**Background**

Racing pilots build their own craft from parts and break them often. Our dealers want a bare frame kit for a first-person-view racing quadcopter. The builder adds motors, propellers, boards, camera and battery. Dealers also stock spares, so damage must be repairable piece by piece.

**Goals**

- 255 mm between motors on the diagonal, for 6 inch (152.4 mm) propellers, with the same lever in pitch and roll.
- Frame mass at most 110 g, battery protection not counted.
- Each motor pulls 12 N at full throttle; its seat rises 1 mm at most.
- No breakage from a 100 N vertical knock at one motor.
- Crash damage at one motor's corner is mended at the field without removing boards, camera or the other motors.
- Against a wall ahead or alongside, the frame touches before the motors do.
- The camera tilts from 0 to 45 degrees by hand.
- A 40 g landing drives no hard point into the battery.

**Constraints**

- 2,000 kits a year, in black and red.
- Without propellers and battery it fits a case space of 240 x 240 x 50 mm.
- Motors: 22 and 23 series, 40 g, up to 29 mm across, M3 on a 16 x 19 mm cross, shaft clip 6 mm across.
- Boards: M3 on a 30.5 mm square, up to 36 mm square, 25 mm high as a stack.
- Camera: 28 mm wide and high, reaching 12 mm behind and 10 mm ahead of its M2 side screws, lens apart; a second M2 hole lies level, 9.2 mm behind.
- Battery: 200 g, 75 x 35 x 30 mm, held by a 20 mm strap.
- Recording camera mount: two M2.5 screws, 27 mm apart.
- Used outdoors, in dust and wet grass.
- We have a general machine shop with printers and assembly benches, and regular suppliers of composites, castings, mouldings, sheet work, rubber, finishing and fasteners.

# The design

**What the brief fixes**

Four motors at 12 N put 48 N through the middle of the frame, where battery and boards hang. The harder case is the 100 N knock at one motor, 127.5 mm from the middle. Mass works against both.

**1. A true X with four separate arms**

Equal levers in pitch and roll put the motors on a square, with sides of 255/√2 = 180.3 mm. Propellers of 152.4 mm then clear each other by 27.9 mm.

A one-piece cross would save the four outer screws, but one broken arm would scrap it. I use four identical flat arms, clamped between a bottom plate and a smaller X plate. With its two screws out, an arm slides outward and the other three stay clamped.

**2. Carbon sheet, 4 mm for the arms and 2 mm elsewhere**

The sheet is 3K plain-weave T300 carbon in epoxy with 0/90 plies, ordered to at least 55 GPa and 600 MPa in bending. The arms are cut with fibres along them.

- **Rise:** a cantilever 81.5 mm long from the outer screw, with a mean width of 11.5 mm, gives 12 × 81.5³ / (3 × 55,000 × 61.3) = 0.64 mm.
- **Knock:** the weakest section is at the outer screw, where 10.2 mm of width is left beside the hole. 100 × 81.5 / (10.2 × 4² / 6) = 300 MPa, half the sheet's strength.
- **3 mm arms** would rise 1.5 mm and see 533 MPa. **5 mm arms** add about 10 g and use up the mass limit.
- **Aluminium 7075** in the same outlines turns about 80 g of carbon into 140 g, which breaks the limit by itself.

The arm narrows from 14 mm at the root to 10.4 mm at 92 mm out, because the moment falls towards the motor.

**3. The clamp**

Each arm has M3 screws at 21.6 and 46 mm from the middle. The inner four are also the 30.5 mm board square, so one set of holes does both jobs. In the knock the outer joint must hold 100 × 105.9 / 24.4 = 434 N. Tightened to 0.4 N m, an M3 screw clamps with about 0.4 / (0.2 × 0.003) = 670 N.

- **Inner screws, M3 x 12,** stand 4 mm above the X plate. They take a nut, or a metal board spacer in its place. The spacer stays with the board when the screw comes out from below.
- **Outer screws, M3 x 10,** run into press nuts in the X plate. These are captive, so a hex key is enough. They go in from above, and the screw pulls them home.

**4. Battery underneath, strap through the clamp**

On top, a 35 mm wide battery would overhang a deck 28.4 mm wide at its waist and load slender standoffs. Underneath, it hangs directly on the clamp.

The arm roots are pointed, with flanks parallel to the frame's axes, which leaves ways 21 mm wide between them. The strap runs over the solid middle of the bottom plate and down through two windows whose inner edges are 35 mm apart, the battery's width.

Four screw heads would press into the battery. A loose aluminium protector goes between, turned across the frame like the battery, and the heads land on its solid metal. Two 5 mm foam pads face the battery.

Bare below, the battery would meet the ground, and a stone driven into it can start a fire. So a closed skid plate, 78 x 41 mm in the 2 mm carbon, is strapped under it with 5 mm of foam between. Notches seat the strap, and a bevel keeps the plate's edge from cutting it.

A craft of about 600 g lands at 40 g with 0.6 × 9.81 × 40 = 235 N. With all of that on one stone in the middle, the plate carries 235 × 75 / 8 = 2,200 N mm and sees 2,200 / (35 × 2² / 6) = 94 MPa, of the sheet's 600. It bends by 0.6 mm, and the foam spreads the load over the battery at 235 / (75 × 35) = 0.09 MPa. Whether the foam keeps enough of its thickness must be tried before release, in 40 g landings on stones with a dummy battery.

**5. Deck, standoffs and the propellers**

Four 36 mm standoffs carry a top deck. That leaves 30 mm above the X plate for the 25 mm stack, and makes the frame 45.3 mm high over the screw heads.

The front pair stands 38 mm apart, so the 28 mm camera passes between them with 32 mm free. Set 5 mm further out, the deck's ears round them would touch the propeller discs as seen from above; they now clear them by 4.1 mm.

**6. Camera tilt**

Two upright plates form a 28.2 mm bay. The camera's front M2 screws are the pivot, and its rear ones lock in an arc slot of 9.2 mm radius. The slot spans 144 degrees, well beyond the 45 asked.

The pivot is 18.5 mm above the bottom plate. The camera's lower rear corner swings at √(14² + 12²) = 18.44 mm, and its upper front corner at 17.2 mm under 17.5 mm of headroom. Its upper rear corner passes a 36 mm board by 1.6 mm, and at zero tilt its back clears the X plate by 0.1 mm. The deck is forked in front so that a tilted lens can look up past it.

Each plate has a tab at top and bottom. The tabs differ in length and place, so the plate fits one way only. The plates are 0.08 mm taller than the standoffs, so the front screws clamp them. With both heights held to ±0.03 mm, that nip stays between 0.02 and 0.14 mm.

**7. A doubler only where the deck is weak**

The fork and its tab slots weaken the deck in front. A second 2 mm plate covers that area and doubles its thickness there. A 4 mm deck would carry the extra carbon to the tail as well. Both plates have the two 3 mm holes for the recording camera mount.

**8. Motor seats that take the knocks**

Four radial slots take M3 screws on 16 to 19 mm circles, round a 7 mm hole for the shaft clip. The arm runs on 20 mm past the motor axis. With the craft level, against a wall ahead or alongside, its tip stands 1.7 mm beyond a 29 mm motor. Nose-down or banked, the motor's top leads. Before release each tip needs a bumper that leads the motor's top at racing tilts yet clears the flexing blades, tried against a wall and weighed with the frame against the 110 g. The model still lacks these bumpers.

**Making the pieces**

- **Carbon plates:** eleven per kit, 22,000 a year, routed wet with diamond-coated cutters. Moulding would need a tool for each outline and gain nothing on flat parts. Each plate is cut in one set-up, with the screw lead-ins, or the skid plate's bevel, on the upper face. Inside corners keep a cutter radius, and tabs and their slots get reliefs. The 1.6 mm cable tie slots set the smallest cutter.
- **Standoffs:** 6061-T6, turned, knurled, tapped at both ends and anodised red.
- **Protector:** 1.52 mm 5052-H32, laser cut, tumbled so that no edge cuts strap or battery, and anodised red.
- **Pads:** self-adhesive EVA foam, cut on a steel-rule die.
- **Bought:** 16 button head screws to ISO 7380, four ISO 4032 nuts and four press nuts.

**Assembly and service**

1. Press the four press nuts into the X plate.
2. Push the inner screws up through the bottom plate and lay the arms over them.
3. Add the X plate, the nuts and the outer screws. Equalise the four distances between neighbouring motor seats, then tighten crosswise with thread lock.
4. Screw the standoffs on from below with M3 x 8.
5. Stand the camera plates in their slots, then lower the deck and doubler.
6. Fit M3 x 8 screws at the rear and M3 x 10 in front, where they pass through two plates.
7. Stick the pads to the protector and the skid plate, and pack both loose.

Motor leads run along the arms. Two tie slots in the tail of both deck and bottom plate hold the antenna and battery leads. Carbon conducts, so boards stand on spacers and leads need sleeves at plate edges.

To change an arm, take off the battery, free the motor and its leads, and remove two screws from below.

**Check against the brief**

| Target | Verdict |
|---|---|
| 255 mm, 6 inch propellers, equal levers | Met: 27.9 mm between discs, 4.1 mm to the deck |
| Frame 110 g | About 100 g estimated without tip bumpers, some 6 g more if all sheet is 0.2 mm over; to be weighed with bumpers on. The protector and the padded skid plate add about 23 g |
| Rise of 1 mm | Arm alone 0.64 mm; give in the clamp to be tested |
| 100 N knock | Arm 300 of 600 MPa; hole edges and clamp plates to be tested |
| Repair at one corner | Met with board spacers on the inner screws: two screws free an arm |
| Frame touches first | Met only when level, by 1.7 mm; missed from a few degrees nose-down, as in fast flight, because a motor's top then leads |
| Tilt 0 to 45 degrees | Not shown: 0.06 mm nominal clearance under the camera, against 0.1 mm of play at the pivot screw and 0.1 mm on routed edges. Standoffs and camera plates must grow taller, with the pivot higher and further forward, before a tilt test |
| 40 g landing | To be tested on stones with a dummy battery: the skid plate sees 94 of 600 MPa, but the foam above and below the battery is untried |
| 240 x 240 x 50 mm | Met with the recording camera off and without tip bumpers: 213 x 213 x 45.3 mm. The bumpers must add no more than 13 mm a side |
| Motor, board, strap and mount interfaces | Met: M3 slots for 16 to 19 mm and a 7 mm hole for the 6 mm clip; a 30.5 mm square with 30 mm of height for the 25 mm stack; 20.5 mm windows for the 20 mm strap; 3 mm holes 27 mm apart for M2.5 |
| Black and red | Met: carbon and red anodising |
| Dust and wet grass | To be tested: blackened screws can rust, and carbon speeds corrosion of bared aluminium |
| 2,000 kits a year | Router time for 22,000 plates to be checked |

**Trade-offs I accept**

- A camera 26 mm high that reaches 14 mm behind its pivot tilts only between about 10 and 33 degrees: it meets the X plate below that and the bottom plate above.
- With a 40 g motor an arm rings near 109 Hz, which a rotor passes at about 6,500 rpm. Whether the flight controller's filters cope stays open until a throttle sweep on a built craft; if they don't, the arm must be made stiffer.
- The rim round the tilt slot is only 1.7 mm wide.
- The camera plates' sheet must be picked to 0.1 mm to suit its slots.

design.py (build123d, millimetres) builds the pieces and their assembly, and ends with product, the parts list, where each made piece names the folder of its shop programs. Its other words: joins: how the copies of a body hold; order: each copy with the way it comes from, and how far; beside: lies by the product; part_of: the larger machine; carries: the load of its use; yearly: how many are made in a year; spec: the ratings, loads, sizes and flows of such a product; tolerances: datums, sizes and fits that matter, by piece.

FILE: design.py
"""Carbon fibre FPV racing quadcopter frame, 255 mm, for 6 inch propellers.

Sold bare: the builder adds motors, boards, camera and battery. +x is forward, z is up.
"""

import math

from build123d import *


# Sheet: bought cured, and routed wet with diamond-coated cutters. Every frame that is sold or flown is cut from SHEET.
# In it an arm rises 0.6 at full thrust and sees 300 MPa under a 100 N knock; the standoffs' ears see 165 MPa in a 40 g crash.
SHEET = "3K plain-weave T300 carbon fibre in epoxy, 0/90 plies"
SHEET_GPA, SHEET_MPA = 55, 600  # least stiffness and strength in bending that the sheet is ordered to
LAMINATE = "phenolic laminate"
ARM_T = 4
PLATE_T = 2  # sheet holds 0.2 either way (the camera plates' is picked to 0.1), routed edges 0.1, sizes of tabs and their slots 0.05

# Layout
WHEELBASE = 255  # motor to motor, on the diagonal
ARM_ANGLES = (45, 135, 225, 315)
STACK = 30.5  # flight controller standard: M3 on a 30.5 mm square
MOTOR_R = WHEELBASE / 2
INNER_BOLT_R = STACK / math.sqrt(2)
OUTER_BOLT_R = 46
FRONT_POST = (45, 19)
REAR_POST = (-43.5, 13.5)
STRAP_WAY = 21  # a 20 mm battery strap passes between the arm roots, along or across the frame

# M3 fasteners: ISO 7380 button head screws, ISO 4032 nuts and hexagon press nuts, fitted with medium thread lock at 0.4 N m
THREAD_D, PITCH = 3, 0.5
BOLT_HOLE_D = 3.2  # 0.2 of clearance
LEAD_IN = 0.3  # chamfer on the side where a screw enters
HEAD_D, HEAD_H, HEAD_RIM, HEAD_TOP_D = 5.7, 1.65, 0.25, 2.6
SOCKET_AF, SOCKET_DEPTH = 2, 1.1
TIP_CHAMFER = 0.35
NUT_AF, NUT_H, NUT_SINK = 5.5, 2.4, 0.2
INNER_SCREW_L = 12  # stands 4 above the X plate: a metal board spacer goes on in place of its nut
OUTER_SCREW_L = 10  # ends just under the top of its press nut, with 3.5 of thread in it (2.6 with the thickest sheets and shortest screw)
SPIGOT_D, SPIGOT_L = 4.2, 1.5  # a press nut's knurled spigot, which carries its thread down into the X plate
SPIGOT_PRESS = 0.08  # the knurl, 4.6 over its teeth, cuts its own grooves in the drilled hole and is drawn plain
POST_SCREW_L = 8
DOUBLER_SCREW_L = 10

# Arm: x runs out from the middle of the frame
ROOT_W = 14
ROOT_POINT_R, ROOT_CORNER_R = 3, 3  # the root is pointed, with flanks along the strap ways
ROOT_TO, ROOT_BLEND_R = 42, 100  # where the shank begins to narrow
WAIST_AT, WAIST_W = 92, 10.4
NECK_BACK, NECK_W, NECK_R = 17.5, 11, 5  # behind the motor axis
PAD_L, PAD_W, PAD_WAIST_W, PAD_CORNER_R = 16.6, 22.4, 21, 1.5
TIP_AHEAD, TIP_R = 20, 7  # ahead of the motor axis
SHAFT_HOLE_D = 7
MOTOR_PCD = (16, 19)  # 22xx and 23xx motor standard: M3 on a 16 x 19 mm cross
MOTOR_SLOT_W = 3.2
GUARD_FROM, GUARD_TO, GUARD_W = 11, 16.4, 7.2  # opening in the tip, from the motor axis
GUARD_CORNER_R = 1.6

# X plate, and the same cross in the bottom plate
CROSS_W = 48  # across the hollow sides
CROSS_FLAT, CROSS_R = 13, 16  # straight part of a side, and its blend into the lobes
LOBE_R = 6.3
WINDOW_FROM, WINDOW_TO, WINDOW_W, WINDOW_R = 5.2, 11.8, 11.2, 0.9

# Bottom plate
BODY_L = 77  # between the lobes' front and rear edges
SHOULDER_R = 3
FRONT_SHOULDER_Y, REAR_SHOULDER_Y = 23, 18
NOSE_EAR_R = 3.5
NOSE_NOTCH_X, NOSE_NOTCH_FLAT, NOSE_NOTCH_R = 35, 13, 5
STRAP_WINDOW_X, STRAP_WINDOW_W, STRAP_WINDOW_R = 21, 20.5, 2  # passes a 20 mm battery strap
STRAP_WINDOW_L = 7

# Tail of bottom plate and top deck
EAR_R = 4
TAIL_NOTCH_X, TAIL_NOTCH_FLAT, TAIL_NOTCH_R = -38, 5, 5
TIE_SLOT_X, TIE_SLOT_GAP, TIE_SLOT_L, TIE_SLOT_W = -32.7, 8, 6.6, 1.6

# Top deck and front doubler
DECK_WAIST_X, DECK_WAIST_W, DECK_SIDE_R = -9, 28.4, 130
FORK_X, FORK_FLAT, FORK_R = 27.5, 12, 4
REAR_WINDOW = (-12.6, -25.3, 9.6)  # point, base, width
FRONT_WINDOW = (2.5, 20, 13.6)
DECK_POINT_R, DECK_CORNER_R = 1.5, 2
DOUBLER_X, DOUBLER_W, DOUBLER_R = 15, 38, 4
MOUNT_X, MOUNT_GAP, MOUNT_HOLE_D = 22.5, 27, 3  # two free holes that clear M2.5

# Standoff
POST_METAL = "aluminium 6061-T6"
POST_L = 36
POST_D, POST_WAIST_D = 6, 4.5
KNURL_L = 7  # the diamond knurl is rolled on the lathe and drawn plain
POST_TAPER_L, POST_SHOULDER_R, POST_CHAMFER = 1, 2, 0.3
TAP_DEPTH, TAP_DRILL_DEPTH = 7.5, 9
DRILL_POINT = 118

# Camera plate: x as in the frame, y up from the middle of its height
CAMERA_BAY = 28.2  # clears the full-size FPV camera standard: 28 mm wide, M2 side screws
CAMERA_SCREW_D = 2.2
CHEEK_FROM, CHEEK_TO = 28.5, 41
PIVOT_X, PIVOT_H = 38, 18.5  # above the bottom plate: a camera 28 high that reaches 12 behind its pivot tilts clear of it
TILT_R, TILT_SLOT = 9.2, (116, 260)  # radius and end angles of the locking screw's arc
BULGE_R, BULGE_BLEND_R = 12, 20
CHEEK_NIP = 0.08  # taller than the standoffs, so that the front screws clamp its shoulders between bottom plate and deck
HEIGHT_BAND = 0.03  # either way, on standoff and camera plate: the nip stays between 0.02 and 0.14
TOP_TAB, BOTTOM_TAB = (33.5, 5), (35, 6)  # middle and length, unlike so that the plate fits one way only
TAB_H, TAB_LEAD_IN = 1.7, 0.4
TAB_PLAY, TAB_SIDE_PLAY = 0.1, 0.2  # in the slot, along and across
RELIEF_R = 0.85  # lets a square tab seat in routed corners

# Battery protector: a loose part of the kit, which lies beside the frame until a battery is strapped on
PROTECTOR_METAL = "aluminium 5052-H32"
PROTECTOR_L, PROTECTOR_W, PROTECTOR_R = 64.5, 50, 4
PROTECTOR_T = 1.52  # the stock gauge nearest to 1.5
RECESS_W, RECESS_L, RECESS_MOUTH, RECESS_R = 44.6, 22, 33, 4
VEE_W, VEE_DEPTH, VEE_R, VEE_MOUTH_R = 14.4, 10, 1, 3
STRAP_SLOT_GAP, STRAP_SLOT_L, STRAP_SLOT_W = 36.6, 23.5, 3  # for a 20 mm battery strap
VENT_GAP, VENT_L, VENT_H, VENT_RIB = 21.4, 14, 6.4, 7
VENT_CORNER_R, VENT_POINT_R = 0.8, 2
FOAM_T, FOAM_FROM, FOAM_R = 5, 15, 3
PROTECTOR_AT, PROTECTOR_TURN = (-3, 75), -7

# Skid plate: strapped under the battery against stones, and loose in the kit like the protector
BATTERY_L, BATTERY_W = 75, 35
SKID_L, SKID_W, SKID_R = 78, 41, 4
SKID_NOTCH_L, SKID_NOTCH_R = 23, 1  # seats a 20 mm battery strap against the battery's sides
SKID_BEVEL = 0.5  # on the ground side, where the strap turns under
SKID_AT = (0, -80)

# Heights above the floor
BOTTOM_Z = HEAD_H
ARM_Z = BOTTOM_Z + PLATE_T
CROSS_Z = ARM_Z + ARM_T
NUT_Z = CROSS_Z + PLATE_T
DECK_Z = ARM_Z + POST_L
DOUBLER_Z = DECK_Z + PLATE_T
TOP_Z = DOUBLER_Z + PLATE_T
CHEEK_H = POST_L + CHEEK_NIP
PIVOT = (PIVOT_X, PIVOT_H - POST_L / 2)
CHEEK_Y = (CAMERA_BAY + PLATE_T) / 2


def polar(radius, angle):
    return (radius * math.cos(math.radians(angle)), radius * math.sin(math.radians(angle)))


def pair(x, y):
    return [(x, y), (x, -y)]


INNER_BOLTS = [polar(INNER_BOLT_R, a) for a in ARM_ANGLES]
OUTER_BOLTS = [polar(OUTER_BOLT_R, a) for a in ARM_ANGLES]
FRONT_POSTS, REAR_POSTS = pair(*FRONT_POST), pair(*REAR_POST)
POSTS = FRONT_POSTS + REAR_POSTS
MOUNT_HOLES = pair(MOUNT_X, MOUNT_GAP / 2)
TIE_SLOTS = pair(TIE_SLOT_X, TIE_SLOT_GAP / 2)
ARM_BOLTS = [(INNER_BOLT_R, 0), (OUTER_BOLT_R, 0)]


def both_sides(half):
    """A row of (x, y, r) on the +y side, followed by its mirror image."""
    return half + [(x, -y, r) for x, y, r in reversed(half) if y]


def tangent_outline(rounds):
    """A face bounded by arcs (centre x, centre y, radius) and their tangents, anticlockwise; a negative radius is hollow."""
    spans = []
    for (x0, y0, r0), (x1, y1, r1) in zip(rounds, rounds[1:] + rounds[:1]):
        heading = math.atan2(y1 - y0, x1 - x0) - math.asin((r1 - r0) / math.hypot(x1 - x0, y1 - y0))
        along, out = Vector(math.cos(heading), math.sin(heading)), Vector(math.sin(heading), -math.cos(heading))
        spans.append((Vector(x0, y0) + out * r0, Vector(x1, y1) + out * r1, along))
    with BuildSketch(mode=Mode.PRIVATE) as face:
        with BuildLine():
            for (start, end, along), (following, _, _) in zip(spans, spans[1:] + spans[:1]):
                Line(start, end)
                TangentArc(end, following, tangent=along)
        make_face()
    return face.sketch


def filleted_outline(corners):
    """A face through corners (x, y, fillet radius), anticlockwise."""
    with BuildSketch(mode=Mode.PRIVATE) as face:
        Polygon(*[(x, y) for x, y, _ in corners], align=None)
        for x, y, radius in corners:
            fillet(face.vertices().sort_by_distance((x, y))[0], radius)
    return face.sketch


def triangle_window(point, base, width, point_r, corner_r):
    """A rounded triangle about the x axis, from its point to its base."""
    way = math.copysign(1, point - base)
    corners = [(base + way * corner_r, way * side * (width / 2 - corner_r), corner_r) for side in (1, -1)]
    return tangent_outline([(point - way * point_r, 0, point_r), *corners])


def tab_slots(tab):
    """The two slots that take the camera plates' tabs. The reliefs lie in the long sides, so each end is flat across the whole tab."""
    middle, length = tab
    length, width = length + TAB_PLAY, PLATE_T + TAB_SIDE_PLAY
    with BuildSketch(mode=Mode.PRIVATE) as slots:
        with Locations(*pair(middle, CHEEK_Y)):
            Rectangle(length, width)
            with GridLocations(length - 2 * RELIEF_R, 0, 2, 1):
                SlotCenterToCenter(width, 2 * RELIEF_R, rotation=90)
    return slots.sketch


def tie_slots():
    with BuildSketch(mode=Mode.PRIVATE) as slots:
        with Locations(*TIE_SLOTS):
            SlotOverall(TIE_SLOT_L, TIE_SLOT_W)
    return slots.sketch


def bolt_holes(places, face):
    """M3 clearance holes with their lead-in on that face, in the part being built."""
    with Locations(*[Plane((x, y, face.origin.Z), z_dir=face.z_dir) for x, y in places]):
        CounterSinkHole(BOLT_HOLE_D / 2, BOLT_HOLE_D / 2 + LEAD_IN, counter_sink_angle=90)


UNDERSIDE = Plane(origin=(0, 0, 0), z_dir=(0, 0, -1))
TOP_FACE = Plane.XY.offset(PLATE_T)

# Arcs that several plates share
LOBE_XY = polar(OUTER_BOLT_R, ARM_ANGLES[0])[0]
CROSS_SIDE = [
    (LOBE_XY, LOBE_XY, LOBE_R),
    (CROSS_FLAT / 2, CROSS_W / 2 + CROSS_R, -CROSS_R),
    (-CROSS_FLAT / 2, CROSS_W / 2 + CROSS_R, -CROSS_R),
    (-LOBE_XY, LOBE_XY, LOBE_R),
]
TAIL = [(*REAR_POST, EAR_R), (TAIL_NOTCH_X - TAIL_NOTCH_R, TAIL_NOTCH_FLAT / 2, -TAIL_NOTCH_R)]
FORK = [(FORK_X + FORK_R, FORK_FLAT / 2, -FORK_R), (*FRONT_POST, EAR_R)]


def make_arm():
    point = STRAP_WAY / math.sqrt(2)
    shoulder = point + ROOT_W / 2
    neck, pad_rear, pad_front = MOTOR_R - NECK_BACK, MOTOR_R - PAD_L / 2, MOTOR_R + PAD_L / 2
    tip_centre = Vector(MOTOR_R + TIP_AHEAD - TIP_R, 0)
    to_corner = Vector(pad_front, PAD_W / 2) - tip_centre
    tip_angle = math.degrees(math.atan2(to_corner.Y, to_corner.X) - math.acos(TIP_R / to_corner.length))
    with BuildPart() as arm:
        with BuildSketch() as blank:
            with BuildLine():
                Polyline((point, 0), (shoulder, ROOT_W / 2), (ROOT_TO, ROOT_W / 2))
                ThreePointArc((ROOT_TO, ROOT_W / 2), (WAIST_AT, WAIST_W / 2), (neck, NECK_W / 2))
                Line((neck, NECK_W / 2), (pad_rear, PAD_W / 2))
                ThreePointArc((pad_rear, PAD_W / 2), (MOTOR_R, PAD_WAIST_W / 2), (pad_front, PAD_W / 2))
                tip = CenterArc(tip_centre, TIP_R, 0, tip_angle)
                Line((pad_front, PAD_W / 2), tip @ 1)
                mirror(about=Plane.XZ)
            make_face()
            corners = {point: ROOT_POINT_R, shoulder: ROOT_CORNER_R, ROOT_TO: ROOT_BLEND_R, neck: NECK_R, pad_rear: PAD_CORNER_R, pad_front: PAD_CORNER_R}
            for x, radius in corners.items():
                fillet([v for v in blank.vertices() if math.isclose(v.X, x)], radius)
        extrude(amount=ARM_T)
        # Motor seat
        with BuildSketch():
            with Locations((MOTOR_R, 0)):
                Circle(SHAFT_HOLE_D / 2)
                with PolarLocations(sum(MOTOR_PCD) / 4, 4, start_angle=45):
                    SlotCenterToCenter((MOTOR_PCD[1] - MOTOR_PCD[0]) / 2, MOTOR_SLOT_W)
        extrude(amount=ARM_T, mode=Mode.SUBTRACT)
        # Opening in the guard: its hollow side follows the motor
        with BuildSketch(Plane.XY.shift_origin((MOTOR_R, 0, 0))) as opening:
            with Locations((GUARD_TO - GUARD_W / 2, 0)):
                Circle(GUARD_W / 2)
                Rectangle(GUARD_W / 2, GUARD_W, align=(Align.MAX, Align.CENTER))
            Circle(GUARD_FROM, mode=Mode.SUBTRACT)
            fillet(opening.vertices().group_by(Axis.X)[0], GUARD_CORNER_R)
        extrude(amount=ARM_T, mode=Mode.SUBTRACT)
        bolt_holes(ARM_BOLTS, UNDERSIDE)
    return arm.part


def make_bottom_plate():
    shoulder_x = BODY_L / 2 + SHOULDER_R
    outline = [
        (NOSE_NOTCH_X + NOSE_NOTCH_R, NOSE_NOTCH_FLAT / 2, -NOSE_NOTCH_R),
        (*FRONT_POST, NOSE_EAR_R),
        (shoulder_x, FRONT_SHOULDER_Y + SHOULDER_R, -SHOULDER_R),
        *CROSS_SIDE,
        (-shoulder_x, REAR_SHOULDER_Y + SHOULDER_R, -SHOULDER_R),
        *TAIL,
    ]
    with BuildPart() as plate:
        extrude(tangent_outline(both_sides(outline)), PLATE_T)
        with BuildSketch():
            with GridLocations(2 * STRAP_WINDOW_X, 0, 2, 1):
                RectangleRounded(STRAP_WINDOW_L, STRAP_WINDOW_W, STRAP_WINDOW_R)
        extrude(amount=PLATE_T, mode=Mode.SUBTRACT)
        extrude(tie_slots(), PLATE_T, mode=Mode.SUBTRACT)
        extrude(tab_slots(BOTTOM_TAB), PLATE_T, mode=Mode.SUBTRACT)
        bolt_holes(INNER_BOLTS + OUTER_BOLTS + POSTS, UNDERSIDE)
    return plate.part


def make_x_plate():
    outline, side = [], CROSS_SIDE[:-1]
    for _ in ARM_ANGLES:
        outline += side
        side = [(-y, x, r) for x, y, r in side]  # a quarter turn on
    window = triangle_window(WINDOW_FROM, WINDOW_TO, WINDOW_W, WINDOW_R, WINDOW_R)
    with BuildPart() as plate:
        extrude(tangent_outline(outline), PLATE_T)
        with BuildSketch():
            with PolarLocations(0, 4):
                add(window)
        extrude(amount=PLATE_T, mode=Mode.SUBTRACT)
        bolt_holes(INNER_BOLTS, UNDERSIDE)
        with Locations(*OUTER_BOLTS):  # square edged, for the press nuts' knurls to bite
            Hole(SPIGOT_D / 2)
    return plate.part


def make_top_deck():
    outline = [*FORK, (DECK_WAIST_X, DECK_WAIST_W / 2 + DECK_SIDE_R, -DECK_SIDE_R), *TAIL]
    with BuildPart() as deck:
        extrude(tangent_outline(both_sides(outline)), PLATE_T)
        for window in (REAR_WINDOW, FRONT_WINDOW):
            extrude(triangle_window(*window, DECK_POINT_R, DECK_CORNER_R), PLATE_T, mode=Mode.SUBTRACT)
        extrude(tie_slots(), PLATE_T, mode=Mode.SUBTRACT)
        extrude(tab_slots(TOP_TAB), PLATE_T, mode=Mode.SUBTRACT)
        with Locations(*MOUNT_HOLES):  # in line with the doubler's
            Hole(MOUNT_HOLE_D / 2)
        bolt_holes(POSTS, TOP_FACE)
    return deck.part


def make_front_doubler():
    outline = [*FORK, (DOUBLER_X + DOUBLER_R, DOUBLER_W / 2 - DOUBLER_R, DOUBLER_R)]
    with BuildPart() as doubler:
        extrude(tangent_outline(both_sides(outline)), PLATE_T)
        with Locations(*MOUNT_HOLES):
            Hole(MOUNT_HOLE_D / 2)
        bolt_holes(FRONT_POSTS, TOP_FACE)
    return doubler.part


def make_camera_plate():
    with BuildPart() as plate:
        with BuildSketch() as blank:
            with Locations(PIVOT):
                Circle(BULGE_R)
            split(bisect_by=Plane.YZ.offset(PIVOT_X), keep=Keep.BOTTOM)
            with Locations(((CHEEK_FROM + CHEEK_TO) / 2, 0)):
                Rectangle(CHEEK_TO - CHEEK_FROM, CHEEK_H)
            fillet([v for v in blank.vertices() if math.isclose(v.X, CHEEK_FROM) and abs(v.Y) < BULGE_R], BULGE_BLEND_R)
            for side, (middle, length) in ((1, TOP_TAB), (-1, BOTTOM_TAB)):
                with Locations((middle, side * CHEEK_H / 2)):
                    Rectangle(length, 2 * TAB_H)
                    with GridLocations(length + 2 * RELIEF_R, 0, 2, 1):
                        Circle(RELIEF_R, mode=Mode.SUBTRACT)
            tab_ends = blank.vertices().group_by(Axis.Y)
            chamfer(tab_ends[0] + tab_ends[-1], TAB_LEAD_IN)
        extrude(amount=PLATE_T)
        with BuildSketch():
            with BuildLine(mode=Mode.PRIVATE):
                tilt = CenterArc(PIVOT, TILT_R, TILT_SLOT[0], TILT_SLOT[1] - TILT_SLOT[0])
            SlotArc(tilt, CAMERA_SCREW_D)
        extrude(amount=PLATE_T, mode=Mode.SUBTRACT)
        with Locations(PIVOT):
            Hole(CAMERA_SCREW_D / 2)
    return plate.part


def make_standoff():
    """Both heads are diamond knurled over KNURL_L, and tapped M3."""
    head, waist, core = POST_D / 2, POST_WAIST_D / 2, (THREAD_D - PITCH) / 2
    point = core / math.tan(math.radians(DRILL_POINT / 2))
    with BuildPart() as post:
        with BuildSketch(Plane.XZ) as section:
            Polygon(
                (THREAD_D / 2 + LEAD_IN, 0), (head - POST_CHAMFER, 0), (head, POST_CHAMFER), (head, KNURL_L),
                (waist, KNURL_L + POST_TAPER_L), (waist, POST_L / 2), (0, POST_L / 2), (0, TAP_DRILL_DEPTH + point),
                (core, TAP_DRILL_DEPTH), (core, TAP_DEPTH), (THREAD_D / 2, TAP_DEPTH), (THREAD_D / 2, LEAD_IN), align=None,
            )
            fillet(section.vertices().sort_by_distance((head, KNURL_L))[0], POST_SHOULDER_R)
        revolve(axis=Axis.Z)
        mirror(about=Plane.XY.offset(POST_L / 2))
    return post.part


def protector_end():
    """Corners of the protector's end on the +y side, from the root of its vee."""
    end = PROTECTOR_L / 2
    return [(end - VEE_DEPTH, 0, VEE_R), (end, VEE_W / 2, VEE_MOUTH_R), (end, PROTECTOR_W / 2, PROTECTOR_R)]


def make_protector_plate():
    quarter = [*protector_end(), (RECESS_MOUTH / 2, PROTECTOR_W / 2, RECESS_R), (RECESS_L / 2, RECESS_W / 2, RECESS_R)]
    half = quarter + [(-x, y, r) for x, y, r in reversed(quarter)]
    vent = triangle_window(VENT_RIB / 2 + VENT_H, VENT_RIB / 2, VENT_L, VENT_POINT_R, VENT_CORNER_R)
    with BuildPart() as plate:
        extrude(filleted_outline(both_sides(half)), PROTECTOR_T)
        with BuildSketch():
            with GridLocations(0, STRAP_SLOT_GAP, 1, 2):
                SlotOverall(STRAP_SLOT_L, STRAP_SLOT_W)
            with GridLocations(VENT_GAP, 0, 2, 1):
                for turn in (90, -90):
                    add(vent, rotation=turn)
        extrude(amount=PROTECTOR_T, mode=Mode.SUBTRACT)
    return plate.part


def pad_corners():
    return both_sides([*protector_end(), (FOAM_FROM, PROTECTOR_W / 2, FOAM_R)])


def make_protector_pad():
    """Self-adhesive EVA foam, one at each end of the protector."""
    with BuildPart() as pad:
        extrude(filleted_outline(pad_corners()), FOAM_T)
    return pad.part


def make_skid_plate():
    """Closed, with a notch in each long side for the strap."""
    notch = SKID_NOTCH_L / 2
    quarter = [(SKID_L / 2, SKID_W / 2, SKID_R), (notch, SKID_W / 2, SKID_NOTCH_R), (notch, BATTERY_W / 2, SKID_NOTCH_R)]
    half = quarter + [(-x, y, r) for x, y, r in reversed(quarter)]
    with BuildPart() as plate:
        extrude(filleted_outline(both_sides(half)), PLATE_T)
        chamfer(plate.faces().sort_by(Axis.Z)[0].edges(), SKID_BEVEL)
    return plate.part


def make_skid_pad():
    """Self-adhesive EVA foam, between skid plate and battery."""
    with BuildPart() as pad:
        with BuildSketch():
            RectangleRounded(BATTERY_L, BATTERY_W, FOAM_R)
        extrude(amount=FOAM_T)
    return pad.part


def make_button_screw(length):
    """ISO 7380 M3: the head stands on z = 0."""
    shank, rim, top = THREAD_D / 2, HEAD_D / 2, HEAD_TOP_D / 2
    with BuildPart() as screw:
        with BuildSketch(Plane.XZ):
            with BuildLine():
                Polyline((top, HEAD_H), (0, HEAD_H), (0, -length), (shank - TIP_CHAMFER, -length), (shank, TIP_CHAMFER - length), (shank, 0), (rim, 0), (rim, HEAD_RIM))
                RadiusArc((top, HEAD_H), (rim, HEAD_RIM), rim)
            make_face()
        revolve(axis=Axis.Z)
        with BuildSketch(Plane.XY.offset(HEAD_H)):
            RegularPolygon(SOCKET_AF / 2, 6, major_radius=False)
        extrude(amount=-SOCKET_DEPTH, mode=Mode.SUBTRACT)
    return screw.part


def make_nut():
    """ISO 4032 M3."""
    bore, flat, corner = THREAD_D / 2, NUT_AF / 2, NUT_AF / math.sqrt(3)
    bevel = (corner - flat) * math.tan(math.radians(30))
    with BuildPart() as nut:
        with BuildSketch(Plane.XZ):
            lower = [(bore, NUT_SINK), (bore + NUT_SINK, 0), (flat, 0), (corner, bevel)]
            Polygon(*lower, *[(r, NUT_H - z) for r, z in reversed(lower)], align=None)
        revolve(axis=Axis.Z)
        with BuildSketch():
            RegularPolygon(flat, 6, major_radius=False)
        extrude(amount=NUT_H, mode=Mode.INTERSECT)
    return nut.part


def make_press_nut():
    """Hexagon press nut M3 for laminates: the body stands on z = 0, the spigot below it."""
    bore, spigot = THREAD_D / 2, (SPIGOT_D + SPIGOT_PRESS) / 2
    with BuildPart() as nut:
        add(make_nut())
        with BuildSketch(Plane.XZ):
            Polygon(
                (bore + NUT_SINK, -SPIGOT_L), (spigot - LEAD_IN, -SPIGOT_L), (spigot, LEAD_IN - SPIGOT_L),
                (spigot, NUT_SINK), (bore, NUT_SINK), (bore, NUT_SINK - SPIGOT_L), align=None,
            )
        revolve(axis=Axis.Z)
    return nut.part


if __name__ == "__main__":
    arm, camera_plate, standoff, pad = make_arm(), make_camera_plate(), make_standoff(), make_protector_pad()
    nut, press_nut = make_nut(), make_press_nut()
    inner_screw, outer_screw = make_button_screw(INNER_SCREW_L), make_button_screw(OUTER_SCREW_L)
    post_screw, doubler_screw = make_button_screw(POST_SCREW_L), make_button_screw(DOUBLER_SCREW_L)
    from_below = Pos(Z=BOTTOM_Z) * Rot(X=180)
    beside = Pos(*PROTECTOR_AT) * Rot(Z=PROTECTOR_TURN)
    assembly = Compound(children=[
        Pos(Z=BOTTOM_Z) * make_bottom_plate(),  # Bottom plate-1
        *[Pos(Z=ARM_Z) * Rot(Z=angle) * arm for angle in ARM_ANGLES],  # Arm
        Pos(Z=CROSS_Z) * make_x_plate(),  # X plate-1
        *[Pos(x, y) * from_below * inner_screw for x, y in INNER_BOLTS],  # Inner arm screw
        *[Pos(x, y) * from_below * outer_screw for x, y in OUTER_BOLTS],  # Outer arm screw
        *[Pos(x, y, NUT_Z) * nut for x, y in INNER_BOLTS],  # Nut
        *[Pos(x, y, NUT_Z) * press_nut for x, y in OUTER_BOLTS],  # Press nut
        *[Pos(x, y, ARM_Z) * standoff for x, y in POSTS],  # Standoff
        *[Pos(x, y) * from_below * post_screw for x, y in POSTS],  # Standoff screw
        *[Pos(0, y + PLATE_T / 2, ARM_Z + POST_L / 2) * Rot(X=90) * camera_plate for y in (CHEEK_Y, -CHEEK_Y)],  # Camera plate
        Pos(Z=DECK_Z) * make_top_deck(),  # Top deck-1
        Pos(Z=DOUBLER_Z) * make_front_doubler(),  # Front doubler-1
        *[Pos(x, y, DOUBLER_Z) * post_screw for x, y in REAR_POSTS],  # Standoff screw
        *[Pos(x, y, TOP_Z) * doubler_screw for x, y in FRONT_POSTS],  # Doubler screw
        beside * Pos(Z=FOAM_T) * make_protector_plate(),  # Protector plate-1
        *[beside * Rot(Z=turn) * pad for turn in (0, 180)],  # Protector pad
        Pos(*SKID_AT) * make_skid_plate(),  # Skid plate-1
        Pos(*SKID_AT, PLATE_T) * make_skid_pad(),  # Skid pad-1
    ])


def put(name, numbers, way, travel):
    """One step of the assembly: those copies go in along z."""
    return {"put": [f"{name}-{n}" for n in numbers], "from": [0, 0, way], "travel": travel}


CARBON = {
    "material": LAMINATE,
    "sheet": f"{SHEET}, {SHEET_GPA} GPa and {SHEET_MPA} MPa in bending",
    "finish": "#3c3c3e plastic",  # matt carbon with its weave in view
}
RED = "#d81e24 anodised aluminium"
FOUR = (1, 2, 3, 4)
THRUST = 12  # newtons from one 2306 motor at full throttle, estimated
product = {
    "name": "Carbon fibre FPV racing quadcopter frame, 255 mm",
    "part_of": "FPV racing quadcopter",
    "yearly": 2000,
    "pieces": {
        "Arm": {"folder": "arm", **CARBON},
        "Bottom plate": {"folder": "bottom_plate", **CARBON},
        "X plate": {"folder": "x_plate", **CARBON},
        "Top deck": {"folder": "top_deck", **CARBON},
        "Front doubler": {"folder": "front_doubler", **CARBON},
        "Camera plate": {"folder": "camera_plate", **CARBON},
        "Standoff": {"folder": "standoff", "material": POST_METAL, "finish": RED},
        "Protector plate": {"folder": "protector_plate", "material": PROTECTOR_METAL, "finish": RED},
        "Protector pad": {"folder": "protector_pad", "material": "foam", "finish": "black foam"},  # EVA
        "Skid plate": {"folder": "skid_plate", **CARBON},
        "Skid pad": {"folder": "skid_pad", "material": "foam", "finish": "black foam"},  # EVA
        "Inner arm screw": {"bought": f"ISO7380 M3x{INNER_SCREW_L}", "finish": "blackened steel"},
        "Outer arm screw": {"bought": f"ISO7380 M3x{OUTER_SCREW_L}", "finish": "blackened steel"},
        "Standoff screw": {"bought": f"ISO7380 M3x{POST_SCREW_L}", "finish": "blackened steel"},
        "Doubler screw": {"bought": f"ISO7380 M3x{DOUBLER_SCREW_L}", "finish": "blackened steel"},
        "Nut": {"bought": "ISO4032 M3", "finish": "stainless steel"},
        "Press nut": {
            "bought": f"hexagon press nut M3, {NUT_AF} AF, knurled spigot {SPIGOT_D} x {SPIGOT_L}",
            "material": "stainless steel 303",
            "finish": "stainless steel",
            "threads": [{"male": False, "d": THREAD_D, "pitch": PITCH, "from": [0, 0, NUT_H], "to": [0, 0, -SPIGOT_L]}],
        },
    },
    # The kit is rigid and has no drives, boards or cables: it gives seats for four rotors, a board stack and a tilting camera.
    "joins": [
        *[[f"Press nut-{n}", "X plate-1", "press"] for n in FOUR],
        *[[f"Protector pad-{n}", "Protector plate-1", "glue"] for n in (1, 2)],  # the foam's own adhesive backing
        ["Skid pad-1", "Skid plate-1", "glue"],
    ],
    "beside": ["Protector plate-1", "Protector pad-1", "Protector pad-2", "Skid plate-1", "Skid pad-1"],
    "order": [
        {"put": ["Bottom plate-1"]},
        put("Inner arm screw", FOUR, -1, 20),
        put("Arm", FOUR, 1, 20),
        {"group": "cross", "steps": [{"put": ["X plate-1"]}, put("Press nut", FOUR, 1, 20)]},
        {"put": ["@cross"], "from": [0, 0, 1], "travel": 20},
        put("Nut", FOUR, 1, 20),
        put("Outer arm screw", FOUR, -1, 20),
        put("Standoff", FOUR, 1, 20),
        put("Standoff screw", FOUR, -1, 20),
        put("Camera plate", (1, 2), 1, 45),
        put("Top deck", [1], 1, 20),
        put("Front doubler", [1], 1, 20),
        put("Standoff screw", (5, 6), 1, 20),
        put("Doubler screw", (1, 2), 1, 20),
        {"group": "protector", "steps": [{"put": ["Protector plate-1"]}, put("Protector pad", (1, 2), -1, 20)]},
        {"put": ["@protector"], "from": [0, 0, 1], "travel": 50},
        {"group": "skid", "steps": [{"put": ["Skid plate-1"]}, put("Skid pad", [1], 1, 20)]},
        {"put": ["@skid"], "from": [0, 0, 1], "travel": 50},
    ],
    "tolerances": {  # the two heights that set the camera plates' nip
        "Standoff": {"datums": [[POST_WAIST_D / 2, 0, 0]], "features": [{"at": [POST_WAIST_D / 2, 0, POST_L], "place": HEIGHT_BAND}]},
        "Camera plate": {
            "datums": [[CHEEK_TO - TAB_LEAD_IN, -CHEEK_H / 2, PLATE_T / 2]],
            "features": [{"at": [CHEEK_TO - TAB_LEAD_IN, CHEEK_H / 2, PLATE_T / 2], "place": HEIGHT_BAND}],
        },
    },
    "carries": [{"on": ["Bottom plate-1", "X plate-1"], "newtons": len(ARM_ANGLES) * THRUST}],  # battery and boards at full throttle
    "spec": {
        "grams": 100,
        "size": [212, 212, 45],
        "mates": [["X plate-1", f"holes {STACK}"], ["Bottom plate-1", f"holes {STACK}"], *[["Arm-1", f"PCD {d}"] for d in MOTOR_PCD]],
        "loads": [{"on": f"Arm-{n}", "newtons": THRUST, "way": [0, 0, 1], "at": [*polar(MOTOR_R, angle), CROSS_Z]} for n, angle in zip(FOUR, ARM_ANGLES)],
    },
}
